**Kick-off: tracked dredging robot, 700 mm class**

Our customer is a group of drain-cleaning contractors. Today its people climb into culverts, sewers and settling tanks to shovel out sludge. It wants a remote-controlled tracked robot that digs sludge loose and pumps it away while the crew stays at the surface. We plan 60 a year.

**Access**
- Drives through culverts 850 mm wide and 850 mm high.
- Length at most 2.1 m.
- Mass 370 kg, so that the truck's loading crane can set it down at full reach.

**Work**
- Speed 12 m/min; mean ground pressure below 20 kPa.
- Clears at least 480 mm in one pass, digs 50 mm below track level, and carries its tool 120 mm clear of the floor.
- Passes 10 mm solids and keeps stones over 20 mm out of the pump.
- 25 m of head at closed outlet, 80 m³/h at free outlet.
- Works under 10 m of water.
- The filled discharge hose and caked sludge put 30 kg on whatever carries them.
- The operator must see ahead and behind in the dark.
- If power fails, every drive stops. A rope then drags the robot out with 4 kN, up to 10° above level.

**Given interfaces**
- The surface station supplies oil at 16 MPa in two circuits, 48 and 36 L/min, with a separate drain line, and 48 V at 6 A.
- Hoses end in ISO 16028 couplings. Crews connect them with cold hands, so it must be impossible to swap two.
- The discharge hose has a 3 inch cam-and-groove end, EN 14420-7.

**Money and making**
- Factory cost €35,000 without station and tether; €30,000 for all tooling.
- The maker is a steel fabricator with a small machine shop. It buys its castings, has no moulds, and can spare two fitters.

**Design reasoning**

**What the sludge, the depth and the rope ask for**

I size for 425 kg, my estimate of the finished mass, plus 30 kg of hose and sludge: 455 kg, or 4.46 kN. The load cases are turning on the spot, a stone jammed in the digger, the digging head stuck in settled sand, 1 bar of water outside, and the 4 kN rope.

**1. Two 150 mm tracks under a narrow body**

Each track lies flat for 936 mm. At 150 mm wide the mean pressure is 4.46 kN / (2 × 0.150 × 0.936 m²) = 15.9 kPa. Belts 100 mm wide would give 23.8 kPa and miss the limit. Rubber tracks with steel cores are bought. With their centres 582 mm apart, the robot is 732 mm wide.

**2. The pump rides on the digging head**

A pump inside the body would stay dry, but pump and motor stand about 400 mm tall and the body is 188 mm high inside. It would also need a flexing suction hose that clogs. On the head, a short trough leads straight from the screen to the pump's eye. The price is more mass ahead of the tracks.

**3. An auger that feeds its own middle**

- The auger is 190 mm in diameter. Flights of opposite hands sweep sludge to a screen at the centre. They cover 532 mm.
- The screen has 36 meshes of 18 × 13 mm, some 8,300 mm² open against 7,200 mm² in the pump's 96 mm inlet, so a clean screen does not narrow the pump's inlet.
- A motor on the end of the auger would make the head about 834 mm wide, with 16 mm to spare in the culvert. I put the motor above the hood, pointing inward, and drive by chain. The chain case adds only 54 mm.
- The 160 cm³ motor gives 220 N m, 300 at peak. At the chain wheel's 51.8 mm radius the peak pull is 5.8 kN, which sets a 12B-1 chain.

**4. Each moving axis, need against supply**

| Axis | Needs | Has |
|---|---|---|
| Track | Turning at friction 0.7: 0.7 × 4,460 × 0.936 / 4 = 730 N m; / 0.582 × 0.149 = 187 N m at each sprocket | 540 N m, 780 peak |
| Head lift | 150 kg, all taken at the auger's 495 mm: 730 N m | 4,370 N m |
| Auger | Set by the jammed stone: 300 / 0.095 = 3.2 kN at the flight's edge | 300 N m peak |
| Pump | Torque to be tested on slurry | 38 N m at 2,900 rpm |

- *Tracks.* Orbital motors of 400 cm³ drive the sprockets directly at 16 rpm, or 15 m/min, so no gearbox is needed. At rated torque in reverse the track pulls the idler back with 2 × 540 / 0.149 = 7.2 kN. At peak torque it is 10.5 kN, with the recoil spring at its stop. The motor's own bearings carry the sprocket against the track's pull; the supplier has to confirm that they can. A 15 mm S355 bracket carries the motor.
- *Recoil.* A spring of 269 N/mm, fitted 15 mm short, holds the idler with 4.0 kN. It gives 12 mm at 7.2 kN and has 20 mm in all, which leaves travel for a trapped stone.
- *Lift.* The pump stands in the middle, so two cylinders flank it. Each pulls on 550 mm²: 8.8 kN at 16 MPa. Their shortest lever is 262 mm, at the lowest position, which gives 4.6 kN m; after friction I count on 4,370 N m. The reserve is there to tear the head out of settled sand. A pilot-operated check valve holds it up.

**5. A pump that the shop can machine**

- The impeller's disc is 150 mm across and its vanes reach about 143 mm. Their tips run at 21.7 m/s. At closed outlet I expect 0.5 to 0.6 of u²/g, which is 24 to 29 m of head, so a test must show the 25 m.
- Impeller, volute and bearing housing are sand-cast. The impeller is 42CrMo4, broached while soft, then hardened to 50 HRC. High-chrome iron would wear longer, but as cast it is too hard to broach.
- One oil bath serves shaft coupling, bearings and the back of a silicon carbide face seal.
- A thicker shim lowers the impeller when its vanes wear.

**6. A dry body that stands 1 bar**

- The S355 lid is 8 mm thick. Taken as simply supported on its screw lines, 388 mm apart, it sees 0.61 × 0.1 × 388² / 8² = 143 MPa. An O-ring squeezed 22% lies inside 24 screws.
- The floor is only 4 mm. Bearers and ribs cut its longest free span to 207 mm: 0.5 × 0.1 × 207² / 4² = 134 MPa in S235. Six pillars hold floor and roof apart.
- A leak probe, a drain plug and a 0.3 bar relief valve deal with oil that escapes inside.

**7. Oil does the work, current steers**

- The 48 L/min circuit feeds the pump motor alone: 16 cm³ × 2,900 rpm = 46 L/min.
- The 36 L/min circuit feeds four proportional valves on one drilled manifold. The tracks take 13 L/min and the auger 14; the rest is for lift and leakage.
- The spools centre when current fails. The drain line serves the pump motor's case.
- The five couplings are DN19, DN12 and DN6, and each equal pair has one male and one female half.
- Hoses bend no tighter than 50, 90 and 100 mm for DN6, DN12 and DN16. Those to the head are long enough for its lowest position.
- Four lamps and two cameras look both ways.

**Making sixty a year on €30,000 of tooling**

The tooling limit rules out a cast or moulded body. Hard tooling is five foundry patterns, two of them with a core box, and the press forms for the flights. Whether two fitters can assemble sixty a year isn't shown: the hours per robot have to be worked out.

- *Laser-cut, bent or rolled, then welded:* beams, body, hood, arms, chain case. Mostly S235, with S355 where stress asks for it. Seats that must line up are bored after welding.
- *Sawn:* tubes, bars, posts.
- *Turned:* rollers, axles, pins, bearing housings, stub shafts. Bearing seats on shafts and axles are ground.
- *Sand-cast:* sprocket, idler, volute, pump housing, impeller.
- *Bought:* tracks, motors, cylinders, valves, bearings, seals, chain, couplings, lamps, cameras, electronics box.

**Putting it together, and getting back in**

1. Weld and paint chassis, body, head and auger.
2. Fit idlers, springs, rollers and track drives. Lever the tracks on with the idlers drawn back.
3. Bolt the body to its four posts. Fit manifold, valves and electronics through the lid opening.
4. Build auger, chain drive and pump into the head.
5. Pin the head to the chassis, then fit the cylinders.
6. Fit tether arm, hoses and lamps, then lid and cameras.

A hatch in each beam reaches the track tensioner. Two screws hold the screen, which goes in before the auger. The motor's slotted plate tensions the chain.

**Check against the brief**

The model that follows does not yet have the changes I call for below, to mass, pump stop and tracks. All three hold up its release.

| Target | Verdict |
|---|---|
| 850 × 850 mm culvert | Met: 732 mm wide, 735 with the tether arm across; about 735 mm high over the pump hose, up to 40 more with the head fully raised. The discharge hose's bend above its coupling is to be tested |
| Length 2.1 m | Met: 1.73 m, or 1.88 m with the tether arm trailing |
| 370 kg | **Missed:** about 425 kg, to be weighed |
| 20 kPa | Met: 15.9 kPa mean |
| 12 m/min | Met by calculation: 15 |
| 480 mm pass | Met: 532 mm |
| 50 mm down, 120 mm up | Met: 74 and about 140 mm at the ends of travel |
| Passes 10 mm solids, stops 20 mm | Met: meshes of 18 × 13 mm; in the pump, solids have at least 17 mm between the impeller's rim and the volute's side wall |
| 25 m, 80 m³/h | To be tested |
| 30 kg on the head | Met: included in the lift sum |
| 10 m of water | Lid and floor met by calculation; the other walls, chain case and seals to be tested |
| See ahead and behind | Camera and lamps each way; view to be tested |
| Stop on power failure | **Missed:** the spools centre, but the pump stops only when the station unloads its circuit, and without brakes the tracks creep on a slope. A 48 L/min solenoid valve on the robot, open without current, must join the pump motor's feed to its return; a place for it is still to be found. To be tested together |
| Rope 4 kN | Pin and rear ribs met: with the rope 10° up, the lower clevis plate takes at most 4 × cos 10° / 2 + 4 × sin 10° × 330 / 87 = 4.6 kN. That bends the C45 pin at 120 MPa and the S235 ribs at 32 MPa, against yield points of 340 and 235; arm, brackets, welds and the drag up a slope to be tested |
| Supply, couplings, outlet | Met: 46 of 48 L/min; tracks, auger and lift 13 + 14 + 4 = 31 of 36 L/min; 4.4 A × 24 V = 106 W of 288 W; no two couplings alike; 3 inch cam-and-groove outlet |
| €35,000; €30,000 tooling | Not costed: parts, hours and patterns have to be priced before release; welded plate, few patterns and bought hydraulics serve them |

**Two misses that stay open, and the trade-offs I accept**

- The excess mass comes partly from the plate that withstands the depth. The crane can't set the robot down at full reach until 425 − 370 = 55 kg has come off, plus what new valves and brakes add. The plate of body, beams and hood weighs only some 100 kg, so besides thinner plate on closer ribs, at the cost of more welding, lighter running gear, pump and manifold have to be worked out.
- The tracks have no brake. Closed ports stop them, but the motors creep, so on a slope the robot stays on its rope. That can't hold it on a climb, so both track motors must get spring-applied brakes, released by oil through a valve that drains them when current fails; only 72 mm lies free between the motors, so it is open whether a pair fits. Braked tracks still slide on the level when the rope pulls: 0.7 × 4.46 = 3.1 kN, below 4 kN. Up a 10° slope it takes 4.46 × (0.7 × cos 10° + sin 10°) = 3.85 kN, without the brakes' own weight, so that drag is to be tested.
- The auger clears less than the tracks' full width, so wide floors need overlapping passes.
- The impeller will wear sooner than one of high-chrome iron.

design.py (build123d, millimetres) builds the pieces and their assembly, and ends with product, the parts list, where each made piece names the folder of its shop programs. Its other words: bodies: what moves as one, the first standing still; joins: how the copies of a body hold; joints: a tree, each at 0 in the pose drawn; stops: copies that meet at the end of a range; loops: pins that close a linkage; couples: gears, screws, belts and cables; rolls: how it runs on the floor; springs: their two ends; cables: drawn only; order: each copy with the way it comes from, and how far; show: about six seconds of the product at work; along: threaded on before the wire is fixed; digs: goes into the ground; yearly: how many are made in a year; spec: the ratings, loads, sizes and flows of such a product; drives: what moves each axis; tools: tool points with their payload. Part 1 of 4:

FILE: design.py
"""Tracked hydraulic dredging robot, 700 mm class: two rubber tracks, a sealed valve body and a lifting head with auger and slurry pump.

Forward is -y; the robot's left is +x; y = 0 is the body's front wall.
"""
from math import acos, asin, atan2, cos, degrees, hypot, pi, radians, sin, tan

from build123d import *


SIDES = (1, -1)  # left, right
PITCH = {3: 0.5, 4: 0.7, 5: 0.8, 6: 1, 8: 1.25, 10: 1.5, 12: 1.75, 14: 1.5, 16: 2, 18: 1.5, 22: 1.5}  # M14, M18 and M22 are the fine threads of ISO 9974 oil ports
CLEAR = {3: 3.4, 4: 4.5, 5: 5.5, 6: 6.6, 8: 9, 10: 11, 12: 13.5, 16: 17.5, 20: 20.5, 22: 22.5, 36: 36.5}
SLIP, KEYED = 0.05, 0.02  # play of pins and spigots, and of keyed hubs, off the shaft
TIGHT, SEAT_TIGHT, BUSH_TIGHT = 0.01, 0.02, 0.08  # k6 under bearings, N7 round those of wheels and pump, bronze in steel
CIRCLIPS = {47: (49.5, 1.85, 1.75), 55: (58, 2.15, 2)}  # DIN 472: the groove's diameter and width, the clip's thickness

# Rubber track 150 x 72 x 39
TRACK_W, TRACK_PITCH, TRACK_LINKS, SPROCKET_TEETH = 150, 72, 39, 13
TRACK_X, IDLER_Y = 291, 80
WHEEL_R, TRACK_EDGE_R, TRACK_R, LUG_H = 140, 150, 160, 18
TRACK_PATH_W, HORN_OUT = 92, 28  # the thick middle band, on which the rollers run outside the guide horns
WHEEL_Z = TRACK_R + LUG_H
WHEELBASE = (TRACK_LINKS - SPROCKET_TEETH) * TRACK_PITCH / 2
SPROCKET_Y = IDLER_Y + WHEELBASE

# Running gear
RIM_W, WEB_T, TOOTH_R = 22, 10, 154
SPROCKET_HUB_W, SPROCKET_BORE, SPROCKET_TAPER, SPROCKET_KEY, SPROCKET_KEYWAY, SPROCKET_THREAD = 44, 35, 1 / 10, 6, 19.2, 36  # taper shaft end, 1 in 10
IDLER_HUB_W, ROLLER_HUB_W, ROLLER_D, ROLLER_WAIST, ROLLER_RIM_W = 68, 86, 104, 56, 12
WHEEL_BEARING, WHEEL_SEAT = (20, 47, 14), 25  # 6204 in the rollers, NJ 204 in the idlers; depth of their seat
WHEEL_SEAL, SEAL_SLEEVE_D, SEAL_PROUD = (20, 47, 10), 24, 1.5  # cassette seal: its lips run on its own hard sleeve, behind that sleeve's flange
SLEEVE_TIGHT, SEAL_TIGHT = 0.08, 0.2  # its grip on the axle and in the hub; the lips inside are not drawn
GREASE_WAY, IDLER_SPIGOT = 4, 16
ROLLER_YS = (395, 600, 805)
ROLLER_Z = WHEEL_Z - WHEEL_R + ROLLER_D / 2
BEAM_W, BEAM_T, BEAM_BEND = 100, 5, 6
BEAM_INSIDE = BEAM_W - 2 * BEAM_T
BEAM_LOW, BEAM_TOP, BEAM_NOSE_TOP = 62, 255, 238
BEAM_NOSE, BEAM_ROOF_Y, BEAM_END = -35, 245, 838
HATCH_Y, HATCH_SCREWS = 520, 140
END_T, MOTOR_PLATE_T, MOTOR_PLATE_X = 10, 15, 204
BRACKET_BOLTS = [(TRACK_X + x, z) for x in (-33, 33) for z in (WHEEL_Z, 232)]
ARCH_TOP = 138  # horns and last roller pass under the beam's end plates
WASH_WINDOW, WASH_WINDOW_YS = (110, 80), (425, 605)  # sludge is hosed out of the beam here
TRACK_MOTOR_SPIGOT, TRACK_MOTOR_PCD = 125, 160  # wheel-motor flange
FORK_T, FORK_H, FORK_L, FORK_INSIDE, FORK_TONGUE, YOKE_T = 8, 50, 188, 73, 34, 20
GUIDE, GUIDE_L, GUIDE_Y, ANCHOR_T, ROD_L, ROD_NOSE = 10, 230, 40, 12, 330, 22
IDLER_GUSSET_T, IDLER_GUSSET_L, IDLER_GUSSET_TIP, IDLER_GUSSET_Y, IDLER_GUSSET_Z = 6, 230, 6, 70, 123
IDLER_SLOT_W, IDLER_SLOT_L, IDLER_SLOT_R = 36, 192, 16  # in the gusset, for the idler's rim when it is drawn back
# Recoil spring, ISO 10243 heavy (red): it holds the idler against the track's grip, and its seats meet within its working deflection
RECOIL_D, RECOIL_BORE, RECOIL_FREE, RECOIL_FITTED, RECOIL_TRAVEL, SPRING_SEAT_T = 63, 38, 152, 137, 20, 5
YOKE_Y = IDLER_Y + FORK_L

# Chassis
RAIL_W, RAIL_H, TUBE_WALL, RAIL_X, RAIL_Z = 40, 80, 3, 150, 245
POST_YS = (120, 795)
FRONT_TUBE_L, RAIL_L = 418, 690
CROSS_W, CROSS_H, CROSS_WALL, CROSS_YS = 80, 60, 4, (300, 720)
CROSS_L = 2 * TRACK_X - BEAM_W
PAD_T = 12
PIVOT_Y, PIVOT_D, PIVOT_EAR_T, PIVOT_R, PIVOT_SCREWS = 55, 25, 8, 32, 42

# Body
BODY_W, BODY_L, BODY_Z, SHOULDER_Z, ROOF_W, ROOF_Z = 620, 915, 402, 527, 430, 598
SKIN, SKIN_BEND, WALL_T = 4, 5, 6
FLOOR_Z = BODY_Z + SKIN
BEARER, FLOOR_RIB, FLOOR_RIB_YS = (60, 20, 440), (16, 25, 500), (365, 570)  # flat bars under the floor
PILLAR_D, PILLAR_X, WALL_RIB_X, WALL_RIB_T = 16, 195, 205, 10
REAR_RIB_X, REAR_RIB_W, REAR_RIB_T = 32, 50, 8
POST_TOP = BODY_Z - BEARER[1] - PAD_T
POST_L = POST_TOP - RAIL_Z - RAIL_H / 2
SLOPE = degrees(atan2(ROOF_Z - SHOULDER_Z, (BODY_W - ROOF_W) / 2))
SHELL = [(BODY_W / 2, FLOOR_Z), (BODY_W / 2, SHOULDER_Z, SKIN + SKIN_BEND), (ROOF_W / 2, ROOF_Z, SKIN + SKIN_BEND),
         (-ROOF_W / 2, ROOF_Z, SKIN + SKIN_BEND), (-BODY_W / 2, SHOULDER_Z, SKIN + SKIN_BEND), (-BODY_W / 2, FLOOR_Z)]
LID_W, LID_L, LID_T, FLANGE_W, FLANGE_T, OPENING_R = 414, 777, 8, 26, 15, 12
CORD_D, CORD_AT, CORD_GROOVE = 4, 5, (5, 3.1)  # the lid's O-ring, squeezed 22% inside the line of screws
LID_Z = ROOF_Z + FLANGE_T + LID_T
LID_SCREWS = [((i / 5 - 0.5) * (LID_W - FLANGE_W), (k / 7 - 0.5) * (LID_L - FLANGE_W)) for i in range(6) for k in range(8) if i in (0, 5) or k in (0, 7)]
EYE_YS, EYE_Z, EYE_T = (150, 765), 558, 8
FRONT_PORTS = {"auger a": (-118, 478), "auger b": (-118, 434), "lower": (-85, 525), "raise": (160, 512), "pump oil": (150, 468)}
DRAIN_PORT, TEST_PORT = (-10, 455), (160, 552)
FLOOR_PORTS = [(s * x, y) for x, y in ((90, 500), (158, 540)) for s in SIDES]  # each a hose's U-turn behind its valve
REAR_PORTS, SOCKET_PORT = [(x, 450) for x in (90, 160, 230)], (-230, 450)  # pressure, tank, case drain
RELIEF_PORT, BILGE_PORT = (-160, 450), (180, 870)
TAB_T, TAB_H, TAB_Y, FEED_X, RETURN_X = 6, 42, 908, 10, -20  # the pump's two couplings

# Lamps and cameras
LAMP_X, LAMP_YS, LAMP_D, LAMP_CUP, LAMP_H = 274, (82, 833), 98, 70, 56
LAMP_AIMS = ((1, 0, 10, 8), (-1, 0, -12, 8), (1, 1, 180, 18), (-1, 1, 180, 18))  # side, end, pan, tilt
SHELF_Z, SHELF_T, SHELF_L, SHELF_OUT, GUSSET_T = 572, 8, 90, 302, 5
STRAP_T, STRAP_BEND = 2, 3
STIRRUP_T, STIRRUP_W, STIRRUP_BEND = 3, 20, 6
STIRRUP = [(-s * x, 0, z) for s in SIDES for x, z in (((LAMP_CUP + STIRRUP_T) / 2, LAMP_H + 10), ((LAMP_CUP + STIRRUP_T) / 2, 22), (17, STIRRUP_T / 2))[::s]]
GLAND_X, GLAND_YS = 242, (165, 750)
CAMERA_X, CAMERA_YS, CAMERA_W, CAMERA_H, CAMERA_SCREWS = -122, (115, 800), 68, 45, 36
CAMERA_AIMS = ((0, -5), (180, 14))
CRADLE = [(-CAMERA_W / 2 - STRAP_T, CAMERA_H + 16), (-CAMERA_W / 2 - STRAP_T, 0, STRAP_T + STRAP_BEND),
          (CAMERA_W / 2 + STRAP_T, 0, STRAP_T + STRAP_BEND), (CAMERA_W / 2 + STRAP_T, CAMERA_H + 16)]
CAMERA_GLANDS = [(-60, 30), (-60, 885)]

# Tether arm
TETHER_Y, TETHER_Z, TETHER_ANGLE = 975, 586, 18
TETHER_L, TETHER_W, TETHER_ROOT, TETHER_TIP, TETHER_TAIL, SWIVEL_AT = 368, 60, 76, 45, 28, 330
TETHER = [(TETHER_W / 2, 0), (-TETHER_W / 2, 0, SKIN + SKIN_BEND), (-TETHER_W / 2, -TETHER_ROOT)]
CLEVIS_T, CLEVIS_PLAY = 10, 0.5
TETHER_GRIP = TETHER_ROOT + 2 * (CLEVIS_T + CLEVIS_PLAY)
TETHER_STOP = degrees(asin(TETHER_W / 2 / hypot(BODY_W / 2, TETHER_Y - BODY_L)) - atan2(TETHER_Y - BODY_L, BODY_W / 2))
STAPLE, STAPLE_D, STAPLE_BEND = [(-25, 0, 0), (-25, 0, 16), (25, 0, 16), (25, 0, 0)], 5, 7.5

# Head: u runs rearward and v upward from the auger's axis
AUGER_Y, AUGER_Z, HEAD_TILT = -435, 177, 7
HEAD = Pos(0, AUGER_Y, AUGER_Z) * Rot(-HEAD_TILT, 0, 0)
HOOD_RIGHT, HOOD_LEFT, HOOD_T, CHEEK_T, END_PLATE_T = -306, 344, 5, 8, 4
HOOD_FRONT, HOOD_BACK, HOOD_TOP, HOOD_LOW, HOOD_R, LIP_R = -66, 140, 122, -100, 112, 45
HOOD = [(107, -99), (HOOD_BACK, -80, LIP_R), (HOOD_BACK, HOOD_TOP, HOOD_R), (HOOD_FRONT, HOOD_TOP)]
SCREEN_V, SCREEN_T, SCREEN_H, SCREEN_SCREWS = -22, 6, 62, 300
SCREEN_PITCH, SCREEN_MESHES, SCREEN_BAR, SCREEN_TOOTH = (23, 18), (12, 3), 5, 4
END_BOLTS = [(8, 96), (-50, 84), (100, -68), (32, -84)]
ARM_X, ARM_T, ARM_BOSS_D, ARM_BOSS_W, BUSH_D = 183, 10, 46, 24, 31
ARM_GAP = ARM_BOSS_W + 2
BOX_W = 2 * ARM_X - ARM_T
CYLINDER_X, EAR_T, EAR_GAP, PIN_D = 215, 10, 26, 16
PIN_GRIP = EAR_GAP + 2 * EAR_T
EAR_AT, LUG_AT = (-85, 514), (110, 124)  # (y, z) on the body, (u, v) on the head
LUG_R = 21  # 3 short of the gland when the piston bottoms
CYLINDER_BORE, CYLINDER_ROD, CYLINDER_STROKE, CYLINDER_SHUT = 32, 18, 150, 262
CYLINDER_PORTS = [Plane((0, 30, z), (0, 0, -1), (0, 1, 0)).location for z in (52, 192)]
LIFT_RANGE = (-19, 11)

# Auger and its chain drive
AUGER_D, AUGER_TUBE, AUGER_WALL, AUGER_L, AUGER_COLLAR = 190, 48, 4, 580, 6
AUGER_X = (HOOD_LEFT + HOOD_RIGHT) / 2
FLIGHT_PITCH, FLIGHT_T, FLIGHT_PHASE = 260, 6, 85
AUGER_BEARING, AUGER_SEAL = (30, 55, 13), (30, 42, 7)  # 6006 behind two lip seals
HOUSING_L, HOUSING_SPIGOT, HOUSING_FLANGE = 34, 66, 12
DRIVE_FLANGE_D, TAIL_FLANGE_D, SPOT_FACE = 102, 124, 1  # both housings' seats are bored and spot-faced in line after welding
FACE_RING, FACE_GROOVE = (75, 3.5), (5, 2.7)  # O-rings under end plate and motor slide, each on its groove's inner wall
DRIVE_PCD, TAIL_PCD = 85, 106
CROSS_BOLT = 42  # from the auger's end
STUB_BOLT = (HOOD_LEFT - HOOD_RIGHT - AUGER_L) / 2 + SPOT_FACE + CROSS_BOLT
STUB_L = STUB_BOLT + 26
STUB_D = 28  # the cross hole passes the seals without touching their lips
STUB_GROOVE_D, STUB_GROOVE_W, STUB_CLIP_T = 28.6, 1.6, 1.5  # DIN 471 30 x 1.5 holds the drive bearing against its collar
CASE_FRONT, CASE_BACK, CASE_LOW, CASE_TOP, CASE_R, CASE_CHAMFER = -74, 110, -82, 291, 70, 20
CASE_MID = (CASE_FRONT + CASE_BACK) / 2
CASE_T, CASE_DEPTH, CASE_SKIN, COVER_T = 10, 37, 3, 5
GASKET_T, GASKET_GAP, POST_D, POST_SPIGOT = 3, 2.3, 13, 8.5  # rim and posts are faced after welding; the spigots stop the cover at a squeeze of 23%
CASE_RIM = [(CASE_MID, CASE_TOP), (CASE_FRONT + CASE_CHAMFER, CASE_TOP, 2 * CASE_SKIN), (CASE_FRONT, CASE_TOP - CASE_CHAMFER, 2 * CASE_SKIN),
            (CASE_FRONT, CASE_LOW, CASE_R), (CASE_MID, CASE_LOW)]
CASE_POSTS = [(CASE_MID + u, v) for u, v in ((0, 281), *[(s * u, v) for s in SIDES for u, v in ((82, 255), (82, 165), (82, 70), (60, -58))])]
CHAIN_PITCH, CHAIN_TEETH, CHAIN_LINKS, CHAIN_ROLLER, CHAIN_LEAN = 19.05, 17, 38, 12.07, 5  # ISO 606 12B-1
CHAIN_R = CHAIN_PITCH / 2 / sin(pi / CHAIN_TEETH)
CHAIN_CENTRES = (CHAIN_LINKS - CHAIN_TEETH) * CHAIN_PITCH / 2
CHAIN_BORE, CHAIN_KEY, CHAIN_KEY_L, CHAIN_HUB, CHAIN_HUB_D, CHAIN_LINE, DRIVE_COLLAR = 25, 8, 32, 35, 52, 13, 12
STUB_COLLAR = DRIVE_COLLAR - SPOT_FACE
CHAIN_SCREW = Plane((CHAIN_HUB_D / 2, 0, -27), (0, 1, 0), (1, 0, 0)).location  # over the key
AUGER_MOTOR_AT = (CHAIN_CENTRES * sin(radians(CHAIN_LEAN)), CHAIN_CENTRES * cos(radians(CHAIN_LEAN)))
SAE_A_SPIGOT, SAE_A_BOLTS, SAE_A_FLANGE = 82.55, 106.4, 16  # SAE J744 A, two bolts
SLIDE_W, SLIDE_T, SLIDE_BOLTS = 144, 12, (116, 100)
SLIDE_BORE, SLIDE_RECESS = 50, (SAE_A_SPIGOT + 0.15, 6.5)
AUGER_MOTOR_PORTS = [Plane((u, 44, 134), (0, 0, 1), (0, 1, 0)).location for u in (-20, 20)]
TRACK_MOTOR_PORTS = [Plane((x, 54, -95), (0, 0, 1), (0, 1, 0)).location for x in (-18, 18)]

# Slurry pump: heights from the deck that it stands on
PUMP_Y, PUMP_Z, PUMP_LEAN, PUMP_TURN = -122, 222, 8, 45
PUMP = Pos(0, PUMP_Y, PUMP_Z) * Rot(PUMP_LEAN, 0, 0)
DECK_T, DECK_BACK, INLET_D = 6, 112, 96
HOOD_AXIS, TROUGH_FOOT = ((PUMP.inverse() * HEAD * Pos(0, *p)).position for p in ((HOOD_BACK - HOOD_R, HOOD_TOP - HOOD_R), (HOOD_BACK + 1.6, -54)))
DECK_FRONT = HOOD_AXIS.Y + HOOD_R
TROUGH = [(TROUGH_FOOT.Y, TROUGH_FOOT.Z), (78, -52, SKIN + SKIN_BEND), (78, -DECK_T)]
WEAR_T, WEAR_PCD = 8, 172
PUMP_BOLTS = [(135, -15), (-135, -15), (100, 90), (-100, 90)]
VOLUTE_BACK, VOLUTE_FRONT = (6, 106), (-14, 126)  # x of the centre, radius of each half of the spiral
VOLUTE_FLOOR, VOLUTE_PARTING, VOLUTE_ROOF, VOLUTE_TOP, VOLUTE_WALL, DRAFT = 18, 40, 76, 100, 8, 2
VOLUTE_MOUTH, VOLUTE_NECK = 154, 90
OUTLET_AT, OUTLET_D, OUTLET_BORE, OUTLET_SEAT, OUTLET_DEPTH = (-120, -100), 106, 76, 86, 28
OUTLET_SCREWS, OUTLET_SCREW_Z, OUTLET_RING_Z = (270, 180), 84, 94
STACK_PCD, STACK_ANGLE = 118, -20
SEAL_LOW, SEAL_SEAT, SEAL_TOP, FOOT_TOP, PUMP_TOP = 68, 98, 118, 132, 250
PUMP_COLUMN = 80
PUMP_BEARING, PUMP_BEARING_ZS = (25, 47, 15), (124, 170)  # two 32005, face to face
PUMP_SHIM, PUMP_END_PLAY = 0.5, 0.08  # the shim is picked for this end play, cold: the stainless shaft grows more than the iron housing
PUMP_CUP_ZS = (PUMP_BEARING_ZS[0] - PUMP_END_PLAY, PUMP_BEARING_ZS[1])
FOOT_RECESS = (53, 1.6)  # takes an O-ring
IMPELLER_D, IMPELLER_HUB, IMPELLER_SHROUD, VANE_GAP = 150, (44, 73), (56, 64), 1
IMPELLER_SHIM = 1  # a thicker one closes the gap under worn vanes
SHAFT_SHOULDER = IMPELLER_HUB[1] + IMPELLER_SHIM
PUMP_SHAFT_END, PUMP_KEY, PUMP_KEY_L, PUMP_KEY_ZS, OLDHAM = 20, 6, 20, (60, 197), (186, 240)
PUMP_FLANGE, PUMP_SPIGOT, PUMP_PCD = 92, 80, 100  # ISO 3019-2, 80 B4
BENT = Pos(0, 0, 58) * Rot(0, 22, 0)  # the piston motor's barrel
PUMP_MOTOR_PORTS = [BENT * Plane((0, s * 38, 66), (1, 0, 0), (0, s, 0)).location for s in (-1, 1)]
PUMP_DRAIN = BENT * Pos(12, 0, 90)
# One closed oil bath holds coupling, bearings and the back of the face seal; it is filled up to the plug at the rear.
OIL_PORT = Plane((PUMP_COLUMN / 2 - 2, 0, 160), (0, 0, 1), (1, 0, 0)).location
FILL_PORT = Plane((0, PUMP_COLUMN / 2 - 2, 206), (0, 0, 1), (0, 1, 0)).location
SEAL_HOUSING_D, OIL_CHAMBER_D, OIL_WAY = 144, 32, 4
OIL_DRAIN = Rot(0, 0, 265) * Plane((SEAL_HOUSING_D / 2, 0, 110), (0, 0, 1), (1, 0, 0)).location
HANDLE, HANDLE_D, HANDLE_BEND, HANDLE_OUT, HANDLE_HANG = [(13, 0), (-13, 0), (-50, -60), (50, -60)], 6, 10, 10, 6
HANDLE_SEAT = Plane((0, -PUMP_FLANGE / 2, 235), (1, 0, 0), (0, -1, 0)).location
CAM_D, CAM_GROOVE_Z, CAM_TOP, CAM_GASKET, CAM_SQUEEZE = 91.5, 140, 162, 6.4, 0.9  # 3 inch cam and groove, EN 14420-7
COUPLER_TURN = 115  # here both levers swing out past pump, cylinder and auger motor

# Valves: ISO 4401-03 faces
MANIFOLD, MANIFOLD_Y, MANIFOLD_BOLTS = (80, 250, 70), 320, (62, 224)
STATIONS = (-75, -25, 25, 75)  # auger, lift, left track, right track
VALVE_SCREWS = [(-21.5, -15.5), (19, -16.25), (19, 16.25), (-21.5, 15.5)]
VALVE_PORTS = {"P": (0, -10.4), "T": (0, 10.4), "A": (-8.8, 0), "B": (8.7, 0)}  # clockwise on the manifold: A, T, B, P
PASSAGE_D, GALLERY_D, WORK_Z, PORT_DEPTH, PLUG_DEPTH = 6.8, 11, 54, 12, 11
GALLERIES = {"P": (0, 13), "T": (15, 40)}
PORT_FLOORS = {"P": GALLERIES["P"][1], "T": GALLERIES["T"][1] - 5, "A": WORK_Z - 5, "B": WORK_Z - 5}
VALVE_H, SANDWICH_H = 42, 40

# Electronics
BOX, BOX_AT, BOX_WALL, BOX_BOLTS, BOX_SCREWS = (160, 230, 70), (-70, 665), 5, (90, 252), (146, 216)
BOARD, BOARD_Z, BOARD_SCREWS = (90, 200, 1.6), 42, [(x, y) for x in (-39, 39) for y in (-94, 0, 94)]
PLUG_YS = (-80, -58, -36, -14, 14, 36, 58, 80)
PLUG_Z, UNIT_Z = BOARD_Z + BOARD[2] + 4, 19
LINK_Y, CONVERTER_Y, UNIT_SCREWS = -47, 47, 76
BOX_GLANDS = [*[(1, y, PLUG_Z) for y in PLUG_YS], *[(-1, y, PLUG_Z) for y in PLUG_YS[1:6]], *[(-1, y, UNIT_Z) for y in (-58, -36, 36)]]

# Hose ends: (thread, across flats, tube, bend radius, ferrule, its length)
SMALL, MEDIUM, LARGE = (14, 19, 11, 16, 18, 32), (18, 24, 15, 20, 26, 38), (22, 30, 19, 24, 31, 50)
CONES = {SMALL: (14, 19), MEDIUM: (22, 27)}  # ISO 8434-1, 8L and 15L: thread and flats of the union nut
HOSE_D, MAIN_HOSE_D, PUMP_HOSE_D, LEAD_D = 13, 20, 26, 5  # ISO 11237 R17 hose, 21 MPa: DN6, DN12 and DN16 bend to R50, R90 and R100
STEM, LONG_STEM, COUPLING_TAIL, TEE_ANGLE, BRANCH_ANGLE, MAIN_ANGLE = 22, 48, 58, 140, 45, 45
UNION_TAIL, NUT_GRIP, NUT_STEM = 34, 10, 8

BASE, HANG = (Align.CENTER, Align.CENTER, Align.MIN), (Align.CENTER, Align.CENTER, Align.MAX)
CUT = Mode.SUBTRACT


# ---------------------------------------------------------------- sketches and features that pieces share

def spot(at, z_dir, x_dir=None):
    return Plane(origin=at, x_dir=x_dir, z_dir=z_dir).location


def across(x, y=0, z=0, side=1):
    """A place whose z points across the robot, and whose y points up."""
    return spot((x, y, z), (side, 0, 0), (0, side, 0))


def facing(y, x=0, z=0, way=-1):
    """A place whose z points forward (or rearward), and whose y points up."""
    return spot((x, y, z), (0, way, 0), (-way, 0, 0))


def polar(r, angle):
    return r * cos(radians(angle)), r * sin(radians(angle))


def ring(pcd, count, start=0):
    return [polar(pcd / 2, start + 360 * k / count) for k in range(count)]


def corners(width, length):
    return [(a * width / 2, b * length / 2) for a in SIDES for b in SIDES]


def outline(*points, plane=Plane.XY):
    """A closed outline through points (x, y) or (x, y, corner radius)."""
    area = sum(a[0] * b[1] - a[1] * b[0] for a, b in zip(points, points[1:] + points[:1]))
    with BuildSketch(plane) as sketch:
        Polygon(*[p[:2] for p in points[::1 if area > 0 else -1]], align=None)
        for x, y, radius in (p for p in points if len(p) == 3):
            fillet(sketch.vertices().sort_by_distance((x, y, 0))[0], radius)
    return sketch.sketch


def half_section(*points):
    """Points (radius, height), to revolve about z."""
    return outline(*points, plane=Plane.XZ)


def both_halves(*points):
    """The same for a wheel that is alike on both sides of z = 0."""
    return half_section(*points, *[(r, -z, *rest) for r, z, *rest in points[::-1] if z])


def folded(points, thickness, plane=Plane.XY):
    """The section of a bent sheet, whose outside runs counter-clockwise through the points."""
    path = [Vector(p[:2]) for p in points]
    lefts = [(b - a).normalized().rotate(Axis.Z, 90) for a, b in zip(path, path[1:])]
    inside = [p + (a + b) * (thickness / (1 + a.dot(b))) for p, a, b in zip(path, lefts[:1] + lefts, lefts + lefts[-1:])]
    return outline(*points, *[(q.X, q.Y, *[r - thickness for r in p[2:]]) for q, p in zip(inside, points)][::-1], plane=plane)


def touch(centre, radius, point, way):
    """Where a line from the point touches the circle."""
    reach = Vector(point) - Vector(centre)
    return Vector(centre) + Vector(polar(radius, degrees(atan2(reach.Y, reach.X) + way * acos(radius / reach.length))))


def eye_outline(centre, radius, *points):
    """A plate that runs counter-clockwise through the points and ends in a round about the centre."""
    start, end = touch(centre, radius, points[0], -1), touch(centre, radius, points[-1], 1)
    with BuildSketch() as sketch:
        with BuildLine():
            Polyline(start, *points, end)
            TangentArc(end, start, tangent=end - Vector(points[-1]))
        make_face()
    return sketch.sketch


def hexagon(flats, z=0):
    with BuildSketch(Plane.XY.offset(z)) as sketch:
        RegularPolygon(flats / 2, 6, major_radius=False)
    return sketch.sketch


def keyway_top(bore, key):
    """How far a DIN 6885 keyway reaches from the axis of its hub."""
    return bore / 2 + (2.8 if key == 6 else 3.3)


def keyed_bore(bore, key):
    with BuildSketch() as sketch:
        Circle(bore / 2)
        Rectangle(keyway_top(bore, key), key, align=(Align.MIN, Align.CENTER))
    return sketch.sketch


def tapped(d, depth):
    """A blind thread, drilled three pitches deeper."""
    Cylinder(d / 2, depth, align=HANG, mode=CUT)
    Cylinder(round(d - PITCH[d] + 0.01, 1) / 2, depth + 3 * PITCH[d], align=HANG, mode=CUT)


def clip_groove(bore, seat, z, way):
    """Points of a circlip's groove in a seat of that radius, from the bearing's face outward."""
    d, width, _ = CIRCLIPS[bore]
    return [(seat, z), (d / 2, z), (d / 2, z + way * width), (seat, z + way * width)]


def loop_places(radius, teeth, links, pitch, shift=0.0):
    """The links of a belt round two equal wheels, at the origin and along x; the y of each place points outward."""
    run, places = (links - teeth) / 2, []
    for k in range(links):
        half, s = divmod(k + shift, links / 2)
        place = Pos(min(s, run) * pitch, 0) * Rot(0, 0, -max(s - run, 0) * 360 / teeth) * Pos(0, radius)
        places.append(Pos(run * pitch, 0) * Rot(0, 0, 180) * place if half else place)
    return places


def slope_z(x):
    return ROOF_Z - (x - ROOF_W / 2) * tan(radians(SLOPE))


def slope_x(z):
    return ROOF_W / 2 + (ROOF_Z - z) / tan(radians(SLOPE))


CYLINDER_LINE = (HEAD * Pos(0, *LUG_AT)).position - Vector(0, *EAR_AT)  # from the upper pin to the lower
PIVOT_AT = tuple((HEAD.inverse() * Pos(0, PIVOT_Y, RAIL_Z)).position)[1:]
LAMP_GLANDS = [Pos(s * GLAND_X, y, slope_z(GLAND_X)) * Rot(0, s * SLOPE, 0) for y in GLAND_YS for s in SIDES]
BEAM = [(BEAM_W / 2, BEAM_LOW), (BEAM_W / 2, BEAM_TOP, BEAM_T + BEAM_BEND), (-BEAM_W / 2, BEAM_TOP)]
WORK_PORTS = [across(s * MANIFOLD[0] / 2, y, WORK_Z, s) for y in STATIONS for s in SIDES]
GALLERY_PORTS = [facing(way * MANIFOLD[1] / 2, x, z, way) for way in (-1, 1) for x, z in GALLERIES.values()]
PLUG_PORTS = [across(MANIFOLD[0] / 2, y + VALVE_PORTS["T"][1], GALLERIES["T"][1]) for y in STATIONS]
OUTLET_SCREW_SPOTS = [Pos(*OUTLET_AT, OUTLET_SCREW_Z) * Rot(0, 0, a) * across(OUTLET_D / 2) for a in OUTLET_SCREWS]


# ---------------------------------------------------------------- chassis

def beam_side(top):
    with BuildSketch() as sketch:
        add(outline((BEAM_NOSE, BEAM_LOW, 90), (BEAM_END, BEAM_LOW), (BEAM_END, top), (BEAM_ROOF_Y, top),
                    (BEAM_ROOF_Y, BEAM_NOSE_TOP, 4), (BEAM_NOSE, BEAM_NOSE_TOP, 65)))
        with Locations([(y, ROLLER_Z) for y in ROLLER_YS]):
            Circle(CLEAR[10] / 2, mode=CUT)
    return sketch.sketch


def make_left_beam():
    with BuildPart() as part:
        extrude(folded(BEAM, BEAM_T, Plane.XZ), BEAM_END, both=True)
        extrude(Plane.YZ * beam_side(BEAM_TOP + 1), BEAM_W, both=True, mode=Mode.INTERSECT)
        with BuildSketch(Plane.YZ):
            with Locations((HATCH_Y, WHEEL_Z)):
                RectangleRounded(110, 70, 10)  # a spanner reaches the tensioner here
                with GridLocations(HATCH_SCREWS, 0, 2, 1):
                    Circle(CLEAR[8] / 2)
        extrude(amount=BEAM_W, mode=CUT)
    return part.part


def make_right_beam():
    with BuildPart() as part:
        add(make_left_beam())
        mirror(about=Plane.YZ, mode=Mode.REPLACE)
    return part.part


def make_beam_web():
    with BuildPart() as part:
        with BuildSketch():
            add(beam_side(BEAM_TOP - BEAM_T))
            with Locations([(y, WHEEL_Z) for y in WASH_WINDOW_YS]):
                RectangleRounded(*WASH_WINDOW, 25, mode=CUT)
            with Locations((IDLER_Y, WHEEL_Z)):
                SlotOverall(40, 14, mode=CUT)  # to the idler's grease plug
        extrude(amount=BEAM_T)
    return part.part


def beam_flange(hole):
    inner, outer, top = MOTOR_PLATE_X - 12, TRACK_X + BEAM_W / 2 + 8, BEAM_TOP + 15
    near, far = TRACK_X - BEAM_INSIDE / 2, TRACK_X + BEAM_INSIDE / 2
    with BuildPart() as part:
        extrude(outline((inner, BEAM_LOW, 6), (near, BEAM_LOW), (near, ARCH_TOP, 6), (far, ARCH_TOP, 6), (far, BEAM_LOW),
                        (outer, BEAM_LOW, 6), (outer, top, 6), (inner, top, 6)), END_T)
        with Locations(BRACKET_BOLTS):
            Hole(hole / 2)
    return part.part


def make_beam_end():
    return beam_flange(10)


def make_bracket_foot():
    return beam_flange(CLEAR[10])


def make_motor_bracket():
    root = BEAM_END + 2 * END_T - SPROCKET_Y
    with BuildPart() as part:
        extrude(eye_outline((0, 0), 102, (root, 80), (root, -80)), MOTOR_PLATE_T)
        Hole(TRACK_MOTOR_SPIGOT / 2 + 0.2)
        with Locations(ring(TRACK_MOTOR_PCD, 4, 45)):
            Hole(12 / 2)
    return part.part


def make_bracket_rib():
    with BuildPart() as part:
        extrude(outline((0, 0), (52, 0), (52, 10), (10, 85), (0, 85)), END_T)
    return part.part


def make_track_skid():  # carries the upper run between its guide horns
    high = WHEEL_Z + WHEEL_R - BEAM_TOP - 1
    with BuildPart() as part:
        extrude(outline((-110, 0), (110, 0), (70, high, 40), (-70, high, 40)), 10)
    return part.part


def make_fork_guide():
    with BuildPart() as part:
        Box(GUIDE, GUIDE, GUIDE_L, align=BASE)
    return part.part


def make_idler_gusset():  # ties the beam's two walls round the idler, against its side load in a turn
    half = BEAM_INSIDE / 2
    arm = [(IDLER_SLOT_W / 2, IDLER_SLOT_L, IDLER_SLOT_R), (half - IDLER_GUSSET_TIP, 0), (half, 0), (half, IDLER_GUSSET_L)]
    with BuildPart() as part:
        extrude(outline(*arm, *[(-x, *rest) for x, *rest in arm[::-1]]), IDLER_GUSSET_T)
    return part.part


def make_tension_anchor():
    half, top = BEAM_INSIDE / 2, BEAM_TOP - BEAM_T - WHEEL_Z
    with BuildPart() as part:
        extrude(outline((-half, -60), (half, -60), (half, top, BEAM_BEND), (-half, top, BEAM_BEND)), ANCHOR_T)
        Hole(CLEAR[16] / 2)
    return part.part


def box_tube(width, height, wall, length):
    with BuildPart() as part:
        with BuildSketch():
            RectangleRounded(width, height, 2 * wall)
            RectangleRounded(width - 2 * wall, height - 2 * wall, wall, mode=CUT)
        extrude(amount=length)
    return part.part


def make_cross_tube():
    return box_tube(CROSS_W, CROSS_H, CROSS_WALL, CROSS_L)


def make_rail():
    return box_tube(RAIL_W, RAIL_H, TUBE_WALL, RAIL_L)


def make_front_tube():
    return box_tube(RAIL_W, RAIL_H, TUBE_WALL, FRONT_TUBE_L)


def make_tube_cap():  # keeps the sludge out of front tube and rails
    with BuildPart() as part:
        with BuildSketch():
            RectangleRounded(RAIL_W, RAIL_H, 2 * TUBE_WALL)
        extrude(amount=TUBE_WALL)
    return part.part


def make_post():
    return box_tube(RAIL_W, RAIL_W, TUBE_WALL, POST_L)


def make_post_pad():
    with BuildPart() as part:
        with BuildSketch():
            RectangleRounded(56, 56, 6)
            Circle(12 / 2, mode=CUT)
        extrude(amount=PAD_T)
    return part.part


def make_pivot_ear():
    root = POST_YS[0] - RAIL_W / 2 - PIVOT_Y
    with BuildPart() as part:
        extrude(eye_outline((0, 0), PIVOT_R, (root, -PIVOT_R), (root, PIVOT_R)), PIVOT_EAR_T)
        Hole(PIVOT_D / 2)
        with Locations(ring(PIVOT_SCREWS, 2, 90)):
            Hole(6 / 2)
    return part.part


def make_pivot_pin():
    r, length = (PIVOT_D - SLIP) / 2, ARM_GAP + 2 * PIVOT_EAR_T + 2
    with BuildPart() as part:
        revolve(half_section((0, -length), (r - 1, -length), (r, 1 - length), (r, 0), (28, 0), (28, 4.5), (27.5, 5), (0, 5)))
        with Locations(ring(PIVOT_SCREWS, 2, 90)):
            Hole(CLEAR[6] / 2)
    return part.part


def make_hatch():
    with BuildPart() as part:
        with BuildSketch():
            RectangleRounded(HATCH_SCREWS + 30, 90, 6)
            with GridLocations(HATCH_SCREWS, 0, 2, 1):
                Circle(CLEAR[8] / 2, mode=CUT)
        extrude(amount=CASE_SKIN)
    return part.part


# ---------------------------------------------------------------- running gear

def make_track():
    def links(shift=0.0):
        return loop_places(WHEEL_R, SPROCKET_TEETH, TRACK_LINKS, TRACK_PITCH, shift)
    back, edge = TRACK_R - WHEEL_R, TRACK_W / 2 - 1
    with BuildPart() as link:
        for s in SIDES:
            loft([outline((-20, s * 3), (10, s * 3), (18, s * edge), (-6, s * edge), plane=Plane.XZ.offset(2 - back)),
                  outline((-10, s * 20), (4, s * 20), (10, s * 56), (-3, s * 56), plane=Plane.XZ.offset(-back - LUG_H))])  # tread lug
            loft([outline((-13, s * 14), (13, s * 14), (13, s * HORN_OUT), (-13, s * HORN_OUT), plane=Plane.XZ.offset(-2)),
                  outline((-7, s * 17), (7, s * 17), (7, s * 25), (-7, s * 25), plane=Plane.XZ.offset(18))])  # guide horn of the steel core
    with BuildPart() as part:
        for width, inside, outside in ((TRACK_W, TRACK_EDGE_R, TRACK_R), (TRACK_PATH_W, WHEEL_R, TRACK_R), (3, WHEEL_R, TRACK_R + 2)):  # belt, middle band, mould seam
            with BuildSketch():
                with Locations((WHEELBASE / 2, 0)):
                    SlotCenterToCenter(WHEELBASE, 2 * outside)
                    SlotCenterToCenter(WHEELBASE, 2 * inside, mode=CUT)
            extrude(amount=width / 2, both=True)
        with Locations(links(0.5)):
            Box(42, 32, RIM_W + 4, mode=CUT)  # pockets for the sprocket's teeth
        with Locations(links()):
            add(link.part)
    return part.part


def wheel_section(hub_d, hub_w):
    """Hub, web and rim of a cast wheel, drafted from its middle plane."""
    return both_halves((0, hub_w / 2), (hub_d / 2, hub_w / 2), (hub_d / 2 + 2, WEB_T / 2, 5), (WHEEL_R - 20, WEB_T / 2, 4),
                       (WHEEL_R - 15, RIM_W / 2, 3), (WHEEL_R - 0.4, RIM_W / 2, 2), (WHEEL_R, 0))


def wheel_windows():
    with PolarLocations(78, 6):
        for turn in (0, 180):
            Cone(27, 27.5, RIM_W / 2, rotation=(turn, 0, 0), align=BASE, mode=CUT)


def sprocket_casting(stock=0):
    with BuildPart() as part:
        revolve(wheel_section(70, SPROCKET_HUB_W + 2 * stock))
        with BuildSketch() as teeth:
            with PolarLocations(0, SPROCKET_TEETH):
                add(outline((WHEEL_R - 8, -21), (TOOTH_R, -9, 5), (TOOTH_R, 9, 5), (WHEEL_R - 8, 21)))
        extrude(teeth.sketch, RIM_W / 2 - 2.5, both=True, taper=DRAFT)
        wheel_windows()
    return part.part


def taper_r(depth):
    """The radius of the sprocket's seat so far from its wide end."""
    return (SPROCKET_BORE - SPROCKET_TAPER * depth) / 2


def make_sprocket():
    end = SPROCKET_HUB_W / 2
    with BuildPart() as part:
        add(sprocket_casting())
        revolve(half_section((0, -end), (taper_r(0) + 1, -end), (taper_r(1), 1 - end), (taper_r(SPROCKET_HUB_W), end), (0, end)), mode=CUT)
        Box(SPROCKET_KEYWAY, SPROCKET_KEY, SPROCKET_HUB_W, align=(Align.MIN, Align.CENTER, Align.CENTER), mode=CUT)
    return part.part


def idler_casting(stock=0):
    with BuildPart() as part:
        revolve(wheel_section(64, IDLER_HUB_W + 2 * stock))
        wheel_windows()
    return part.part


def wheel_bore(hub_w):
    _, outside, width = WHEEL_BEARING
    seat, end, floor = (outside - SEAT_TIGHT) / 2, hub_w / 2, hub_w / 2 - WHEEL_SEAT
    return both_halves((0, end), (seat + 1, end), (seat, end - 1), *clip_groove(outside, seat, floor + width, 1)[::-1], (seat, floor), (21, floor))


def make_idler():
    with BuildPart() as part:
        add(idler_casting())
        revolve(wheel_bore(IDLER_HUB_W), mode=CUT)
    return part.part


def make_roller():  # its two rims straddle the guide horns
    end, r, flank = ROLLER_HUB_W / 2, ROLLER_D / 2, ROLLER_HUB_W / 2 - ROLLER_RIM_W
    with BuildPart() as part:
        revolve(both_halves((0, end), (r - 2, end), (r, end - 2), (r, flank + 1), (r - 1, flank), (ROLLER_WAIST / 2, flank)))
        revolve(wheel_bore(ROLLER_HUB_W), mode=CUT)
    return part.part


def axle(hub_w, *end):
    """Through the cross hole the hub is pumped full of grease, which leaves no air for the depth to squeeze."""
    r, shoulder = (WHEEL_BEARING[0] + TIGHT) / 2, hub_w / 2 - WHEEL_SEAT
    face = end[-1][1]
    with BuildPart() as part:
        revolve(both_halves(*end, (r - 0.5, face), (r, face - 1), (r, shoulder), (12.5, shoulder)))
        with Locations(across(0)):
            Hole(GREASE_WAY / 2)
    return part.part


def make_roller_axle():  # it is greased through either bolt's hole
    end = BEAM_INSIDE / 2
    with BuildPart() as part:
        add(axle(ROLLER_HUB_W, (0, end)))
        Hole(GREASE_WAY / 2)
        with Locations(Pos(0, 0, end), Rot(180, 0, 0) * Pos(0, 0, end)):
            tapped(10, 20)
    return part.part


def make_idler_axle():  # its spigots sit in the fork's legs
    r, face = (IDLER_SPIGOT - SLIP) / 2, FORK_INSIDE / 2
    end = face + FORK_T - 0.5
    with BuildPart() as part:
        add(axle(IDLER_HUB_W, (0, end), (r - 0.5, end), (r, end - 0.5), (r, face)))
        with Locations((0, 0, end)):
            Hole(GREASE_WAY / 2, end + GREASE_WAY)
            tapped(8, 10)
    return part.part


def make_fork_leg():  # its shoulders push on the yoke; the screw in its tongue only keeps it there
    half = [(-30, FORK_H / 2, 10), (FORK_L, FORK_H / 2), (FORK_L, FORK_TONGUE / 2), (FORK_L + YOKE_T + 10, FORK_TONGUE / 2, 4)]
    with BuildPart() as part:
        extrude(outline(*half, *[(x, -y, *r) for x, y, *r in half[::-1]]), FORK_T)
        Hole(IDLER_SPIGOT / 2)
        with Locations((FORK_L + YOKE_T / 2, 0, FORK_T)):
            CounterSinkHole(CLEAR[10] / 2, 22.4 / 2, counter_sink_angle=90)
    return part.part


def yoke_blank():
    with BuildPart() as part:
        with BuildSketch():
            Rectangle(FORK_INSIDE + 2 * FORK_T, FORK_H)
            with GridLocations(FORK_INSIDE + FORK_T, 0, 2, 1):
                Rectangle(FORK_T, FORK_TONGUE + 0.4, mode=CUT)
        extrude(amount=YOKE_T)
        Hole(CLEAR[16] / 2)
    return part.part


def make_fork_yoke():  # it slides back along the tension rod against the recoil spring
    with BuildPart() as part:
        add(yoke_blank())
        with Locations([across(s * FORK_INSIDE / 2, 0, YOKE_T / 2, s) for s in SIDES]):
            tapped(10, 15)
    return part.part


def make_spring_seat():  # two of them guide the recoil spring, and meet at the end of its travel
    bore, stem, r, top = CLEAR[16] / 2, RECOIL_BORE / 2 - 0.3, RECOIL_D / 2, (RECOIL_FITTED - RECOIL_TRAVEL) / 2
    with BuildPart() as part:
        revolve(half_section((bore, -SPRING_SEAT_T), (r - 1, -SPRING_SEAT_T), (r, 1 - SPRING_SEAT_T), (r, 0), (stem, 0), (stem, top - 0.5), (stem - 0.5, top), (bore, top)))
    return part.part


def make_wheel_seal_sleeve():
    bore, outside, width = WHEEL_SEAL
    with BuildPart() as part:
        Cylinder(SEAL_SLEEVE_D / 2, width, align=BASE)
        with Locations((0, 0, width)):
            Cylinder(outside / 2, 1, align=HANG)
        Hole((bore - SLEEVE_TIGHT) / 2)
    return part.part


def make_track_motor():
    with BuildPart() as part:
        with BuildSketch():
            RectangleRounded(142, 142, 16)
            with Locations(ring(TRACK_MOTOR_PCD, 4, 45)):
                Circle(CLEAR[12] / 2, mode=CUT)
        extrude(amount=-18)
        revolve(half_section((0, -168), (50, -168, 6), (50, -72), (52, -72), (52, 0), (TRACK_MOTOR_SPIGOT / 2, 0), (TRACK_MOTOR_SPIGOT / 2, 10),
                             (48, 14), (46, 56), (20, 56), (20, 20), (0, 20)))
        with Locations((0, 34, -95)):
            Box(70, 40, 40)
        with Locations(TRACK_MOTOR_PORTS):
            tapped(14, PORT_DEPTH)
    return part.part

def make_track_motor_shaft():
    seat = TRACK_X - SPROCKET_HUB_W / 2 - MOTOR_PLATE_X
    cone, end = SPROCKET_HUB_W - 2, seat + SPROCKET_HUB_W + SPROCKET_THREAD
    with BuildPart() as part:
        revolve(half_section((0, 20.1), (19.95, 20.1), (19.95, seat - 5), (taper_r(0), seat - 5), (taper_r(0), seat), (taper_r(cone), seat + cone), (10, seat + cone), (10, end), (0, end)))
        with Locations((SPROCKET_KEYWAY - 0.3 - SPROCKET_KEY / 2, 0, seat + SPROCKET_HUB_W / 2)):
            Box(SPROCKET_KEY, SPROCKET_KEY, 32)
    return part.part


# ---------------------------------------------------------------- body

def make_body_floor():
    with BuildPart() as part:
        Box(BODY_W, BODY_L, SKIN, align=(Align.CENTER, Align.MIN, Align.MIN))
        with Locations([(s * RAIL_X, y) for s in SIDES for y in POST_YS]):
            Hole(CLEAR[12] / 2)
        with Locations(*FLOOR_PORTS, BILGE_PORT):
            Hole(CLEAR[20] / 2)
    return part.part


def make_bearer():
    with BuildPart() as part:
        Box(*BEARER)
        with Locations([facing(0, 0, s * RAIL_X) for s in SIDES]):
            Hole(CLEAR[12] / 2)
    return part.part


def make_floor_rib():
    with BuildPart() as part:
        Box(*FLOOR_RIB)
    return part.part


def make_pillar():  # holds floor and roof apart under water
    with BuildPart() as part:
        Cylinder(PILLAR_D / 2, ROOF_Z - SKIN - FLOOR_Z, align=BASE)
    return part.part


def make_wall_rib():  # leads a cylinder's force from its ears to the front bearer
    toe, top = POST_YS[0] + BEARER[0] / 2, ROOF_Z - SKIN
    with BuildPart() as part:
        extrude(outline((WALL_T, FLOOR_Z + 10), (WALL_T + 10, FLOOR_Z), (toe, FLOOR_Z), (toe, FLOOR_Z + 15), (50, top), (WALL_T, top)), WALL_RIB_T)
    return part.part


def make_rear_rib():  # leads the hauling rope's moment from the clevis into floor and roof
    wall, top = BODY_L - WALL_T, ROOF_Z - SKIN
    with BuildPart() as part:
        extrude(outline((wall, FLOOR_Z + 8), (wall - 8, FLOOR_Z), (wall - REAR_RIB_W, FLOOR_Z), (wall - REAR_RIB_W, top), (wall, top)), REAR_RIB_T)
    return part.part


def make_drain_boss():
    with BuildPart() as part:
        Cylinder(18, PAD_T, align=BASE)
        Hole(14 / 2)
    return part.part


def lid_opening(beyond=0):
    with BuildSketch() as sketch:
        RectangleRounded(LID_W - 2 * (FLANGE_W - beyond), LID_L - 2 * (FLANGE_W - beyond), OPENING_R + beyond)
    return sketch.sketch


def make_body_shell():
    with BuildPart() as part:
        extrude(folded(SHELL, SKIN, Plane.XZ), -BODY_L)
        extrude(Pos(0, BODY_L / 2, ROOF_Z) * lid_opening(), -SKIN, mode=CUT)
        with Locations(*LAMP_GLANDS, *[Pos(x, y, ROOF_Z) for x, y in CAMERA_GLANDS]):
            Hole(12.5 / 2, 2 * SKIN)
    return part.part


def wall_outline():
    inside = SKIN * tan(radians(SLOPE / 2)), SKIN * tan(radians(45 - SLOPE / 2))
    half = [(BODY_W / 2 - SKIN, FLOOR_Z), (BODY_W / 2 - SKIN, SHOULDER_Z - inside[1], SKIN_BEND), (ROOF_W / 2 - inside[0], ROOF_Z - SKIN, SKIN_BEND)]
    return outline(*half, *[(-x, *rest) for x, *rest in half[::-1]])


def make_front_wall():
    with BuildPart() as part:
        extrude(wall_outline(), WALL_T)
        with Locations(*FRONT_PORTS.values(), DRAIN_PORT, TEST_PORT):
            Hole(CLEAR[20] / 2)
    return part.part


def make_rear_wall():
    with BuildPart() as part:
        extrude(wall_outline(), WALL_T)
        with Locations(REAR_PORTS[:2]):
            Hole(CLEAR[22] / 2)
        with Locations(REAR_PORTS[2], SOCKET_PORT, RELIEF_PORT):
            Hole(CLEAR[20] / 2)
    return part.part


def lid_outline(hole):
    with BuildSketch() as sketch:
        RectangleRounded(LID_W, LID_L, 8)
        with Locations(LID_SCREWS):
            Circle(hole / 2, mode=CUT)
    return sketch.sketch


def flange_frame(stock=0):
    with BuildPart() as part:
        extrude(lid_outline(6), FLANGE_T + stock)
        extrude(lid_opening(), FLANGE_T + stock, mode=CUT)
    return part.part


def make_lid_flange():  # face and groove are milled from one zero after welding
    width, depth = CORD_GROOVE
    with BuildPart() as part:
        add(flange_frame())
        with BuildSketch(Plane.XY.offset(FLANGE_T)) as groove:
            add(lid_opening(CORD_AT + width / 2))
            add(lid_opening(CORD_AT - width / 2), mode=CUT)
        extrude(groove.sketch, -depth, mode=CUT)
    return part.part


def make_lid_gasket():  # stretched round the groove's inner wall
    path = lid_opening(CORD_AT - (CORD_GROOVE[0] - CORD_D) / 2).wire()
    with BuildPart() as part:
        with BuildSketch(Plane(path @ 0, z_dir=path % 0)):
            Circle(CORD_D / 2)
        sweep(path=path)
    return part.part


def make_lid():
    with BuildPart() as part:
        extrude(lid_outline(CLEAR[6]), LID_T)
    return part.part


def make_lifting_eye():
    with BuildPart() as part:
        extrude(eye_outline((0, 0), 22, (-22, -58), (22, -58)), EYE_T)
        Hole(11)
    return part.part


def make_cylinder_ear():
    with BuildPart() as part:
        extrude(eye_outline(EAR_AT, 22, (0, 484), (0, 562)), EAR_T)
        with Locations(EAR_AT):
            Hole(PIN_D / 2)
    return part.part


def make_lamp_shelf():
    inner = slope_x(SHELF_Z - SHELF_T)
    with BuildPart() as part:
        extrude(outline((inner, -SHELF_L / 2), (SHELF_OUT, -SHELF_L / 2, 2), (SHELF_OUT, SHELF_L / 2, 2), (inner, SHELF_L / 2)), SHELF_T)
        with Locations((LAMP_X, 0)):
            Hole(8 / 2)
    return part.part


def make_shelf_gusset():
    top = SHELF_Z - SHELF_T
    with BuildPart() as part:
        extrude(outline((slope_x(top), top), (SHELF_OUT, slope_z(SHELF_OUT)), (SHELF_OUT, top)), GUSSET_T)
    return part.part


def make_floor_pad():  # welded inside, so that no screw goes through the floor
    with BuildPart() as part:
        with BuildSketch():
            RectangleRounded(30, 30, 4)
            Circle(8 / 2, mode=CUT)
        extrude(amount=PAD_T)
    return part.part


def make_coupling_tab():
    with BuildPart() as part:
        extrude(eye_outline((0, 0), 26, (-26, -TAB_H), (26, -TAB_H)), TAB_T)
        Hole(CLEAR[36] / 2)
    return part.part


def make_clevis_plate():
    with BuildPart() as part:
        extrude(eye_outline((0, 0), 26, (-55, BODY_L - TETHER_Y), (55, BODY_L - TETHER_Y)), CLEVIS_T)
        Hole(PIN_D / 2 + 0.15)
    return part.part


def tether_side(top):
    return outline((-TETHER_TAIL, top), (-TETHER_TAIL, -TETHER_ROOT), (45, -TETHER_ROOT), (TETHER_L, -TETHER_TIP), (TETHER_L, top))


def make_tether_arm_side():
    with BuildPart() as part:
        extrude(tether_side(-SKIN), SKIN)
    return part.part


def make_tether_arm():
    with BuildPart() as part:
        extrude(folded(TETHER, SKIN, Plane.YZ), TETHER_L, both=True)
        extrude(Plane.XZ * tether_side(1), TETHER_W, both=True, mode=Mode.INTERSECT)
        with Locations((0, 0), (SWIVEL_AT, 0)):
            Hole(PIN_D / 2 + 0.15)
    return part.part


def make_tether_arm_foot():
    with BuildPart() as part:
        Box(2 * TETHER_TAIL, TETHER_W - 2 * SKIN, CLEVIS_T, align=BASE)
        Hole(PIN_D / 2 + 0.15)
    return part.part


def make_hose_staple():  # the tether's hoses are strapped to it
    with BuildPart() as part:
        with BuildLine() as path:
            FilletPolyline(*STAPLE, radius=STAPLE_BEND)
        with BuildSketch(Pos(STAPLE[0])):
            Circle(STAPLE_D / 2)
        sweep(path=path.wire())
    return part.part


def clip_pin(grip, head_d=22, head_h=5):
    """A headed pin with the groove of a DIN 6799 clip behind its grip."""
    r, groove, end = (PIN_D - SLIP) / 2, -grip - 0.5, -grip - 7
    with BuildPart() as part:
        revolve(half_section((0, head_h), (head_d / 2 - 1.5, head_h), (head_d / 2, head_h - 1.5), (head_d / 2, 0), (r, 0), (r, groove), (6, groove),
                             (6, groove - 1.35), (r, groove - 1.35), (r, end + 1), (r - 1, end), (0, end)))
    return part.part


def make_cylinder_pin():
    return clip_pin(PIN_GRIP)


def make_tether_pin():
    return clip_pin(TETHER_GRIP)


def make_tether_swivel():  # the eye of the hauling rope turns on it, inside the arm's open end
    return clip_pin(TETHER_TIP, 40, 12)


# ---------------------------------------------------------------- lamps and cameras

def make_lamp_stirrup():
    with BuildPart() as part:
        with BuildLine() as path:
            FilletPolyline(*STIRRUP, radius=STIRRUP_BEND)
        with BuildSketch(Pos(STIRRUP[0])):
            Rectangle(STIRRUP_T, STIRRUP_W)
        sweep(path=path.wire())
        Hole(CLEAR[8] / 2)
        with Locations(across(0, 0, LAMP_H)):
            Hole(CLEAR[6] / 2)
    return part.part


def make_lamp():
    r = LAMP_D / 2
    with BuildPart() as part:
        revolve(half_section((0, -32), (28, -32, 4), (35, 16), (r, 16), (r, 21), (r - 1, 21.5), (r, 22), (r, 28, 2), (37, 28), (35, 26), (35, 21), (0, 21)))
        Cylinder(8, LAMP_CUP, rotation=(0, 90, 0))
        with Locations([across(s * LAMP_CUP / 2, side=s) for s in SIDES]):
            tapped(6, 10)
        with Locations((0, 0, 28)), PolarLocations(42.5, 6):
            Cylinder(2.8, 2)  # the bezel's screws
        extrude(hexagon(14, -32), -9)
        with Locations((0, 0, 21)), PolarLocations(19, 6):
            Cylinder(6, 4.5, align=BASE)  # the lenses of six LEDs
    return part.part


def make_lamp_face():
    with BuildPart() as part:
        Cylinder(35, 4, align=BASE)
        with PolarLocations(19, 6):
            Hole(6)
    return part.part


def make_camera_cradle():
    with BuildPart() as part:
        extrude(folded(CRADLE, STRAP_T, Plane.XZ), 21, both=True)
        with GridLocations(CAMERA_SCREWS, 0, 2, 1):
            Hole(8 / 2)  # clears the weld stud's flange
        with Locations(across(0, 0, CAMERA_H)):
            Hole(CLEAR[6] / 2)
    return part.part


def make_camera():
    with BuildPart() as part:
        revolve(half_section((0, -42), (32, -42, 8), (32, 30), (37, 30), (37, 46, 3), (27, 46), (26, 44), (26, 40), (0, 40)))
        Cylinder(10, CAMERA_W, rotation=(0, 90, 0))
        with Locations([across(s * CAMERA_W / 2, side=s) for s in SIDES]):
            tapped(6, 10)
        extrude(hexagon(14, -42), -9)
    return part.part


def make_camera_window():
    with BuildPart() as part:
        revolve(half_section((0, 0), (26, 0), (26, 3), (10, 3), (8, 5), (0, 5)))
    return part.part


# ---------------------------------------------------------------- head

def make_hood():
    with BuildPart() as part:
        extrude(folded(HOOD, HOOD_T, Plane.YZ.offset(HOOD_RIGHT)), HOOD_LEFT - HOOD_RIGHT)
        with BuildSketch(facing(HOOD_BACK, 0, SCREEN_V)):
            RectangleRounded(276, 52, 5)
            with GridLocations(SCREEN_SCREWS, 0, 2, 1):
                Circle(CLEAR[8] / 2)
        extrude(amount=HOOD_T, mode=CUT)
    return part.part


def make_screen():
    (across_pitch, up_pitch), half, low = SCREEN_PITCH, SCREEN_SCREWS / 2 + 13, -SCREEN_H / 2
    teeth = [(k * across_pitch / 2, low - SCREEN_TOOTH * (k % 2)) for k in range(-SCREEN_MESHES[0], SCREEN_MESHES[0] + 1)]
    with BuildPart() as part:
        with BuildSketch():
            add(outline((-half, low, 4), *teeth, (half, low, 4), (half, -low, 4), (-half, -low, 4)))
            with GridLocations(*SCREEN_PITCH, *SCREEN_MESHES):
                RectangleRounded(across_pitch - SCREEN_BAR, up_pitch - SCREEN_BAR, 2, mode=CUT)
            with GridLocations(SCREEN_SCREWS, 0, 2, 1):
                Circle(CLEAR[8] / 2, mode=CUT)
        extrude(amount=SCREEN_T)
    return part.part


def hood_end():
    return outline((HOOD_FRONT, HOOD_LOW, 95), (HOOD_BACK, HOOD_LOW, LIP_R - 10), (HOOD_BACK, HOOD_TOP, HOOD_R), (HOOD_FRONT, HOOD_TOP))


def face_groove(z, way):
    """The groove of a face O-ring, sunk that way from the face at z."""
    r, (width, depth) = FACE_RING[0] / 2, FACE_GROOVE
    return half_section((r, z), (r + width, z), (r + width, z + way * depth), (r, z + way * depth))


def cheek_blank(stock=0):
    with BuildPart() as part:
        extrude(hood_end(), CHEEK_T)
        Hole(HOUSING_SPIGOT / 2 - stock)
        with Locations(ring(TAIL_PCD, 4, 45)):
            Hole(CLEAR[8] / 2)
        with Locations(END_BOLTS):
            Hole(8 / 2)
    return part.part


def make_cheek():
    with BuildPart() as part:
        add(cheek_blank())
        Cylinder(TAIL_FLANGE_D / 2 + 0.5, SPOT_FACE, align=BASE, mode=CUT)
        revolve(face_groove(CHEEK_T, -1), mode=CUT)
    return part.part


def make_end_plate():
    with BuildPart() as part:
        extrude(hood_end(), END_PLATE_T)
        with Locations(ring(TAIL_PCD, 4, 45) + END_BOLTS):
            Hole(CLEAR[8] / 2)
    return part.part


def make_lift_arm():
    with BuildPart() as part:
        extrude(eye_outline(PIVOT_AT, PIVOT_R, (400, 158), (365, 140), (110, 74), (110, -60), (HOOD_BACK + 8, -60)), ARM_T)
        extrude(hood_end(), ARM_T, mode=CUT)
        with Locations(PIVOT_AT):
            Hole(ARM_BOSS_D / 2 + 0.15)
    return part.part
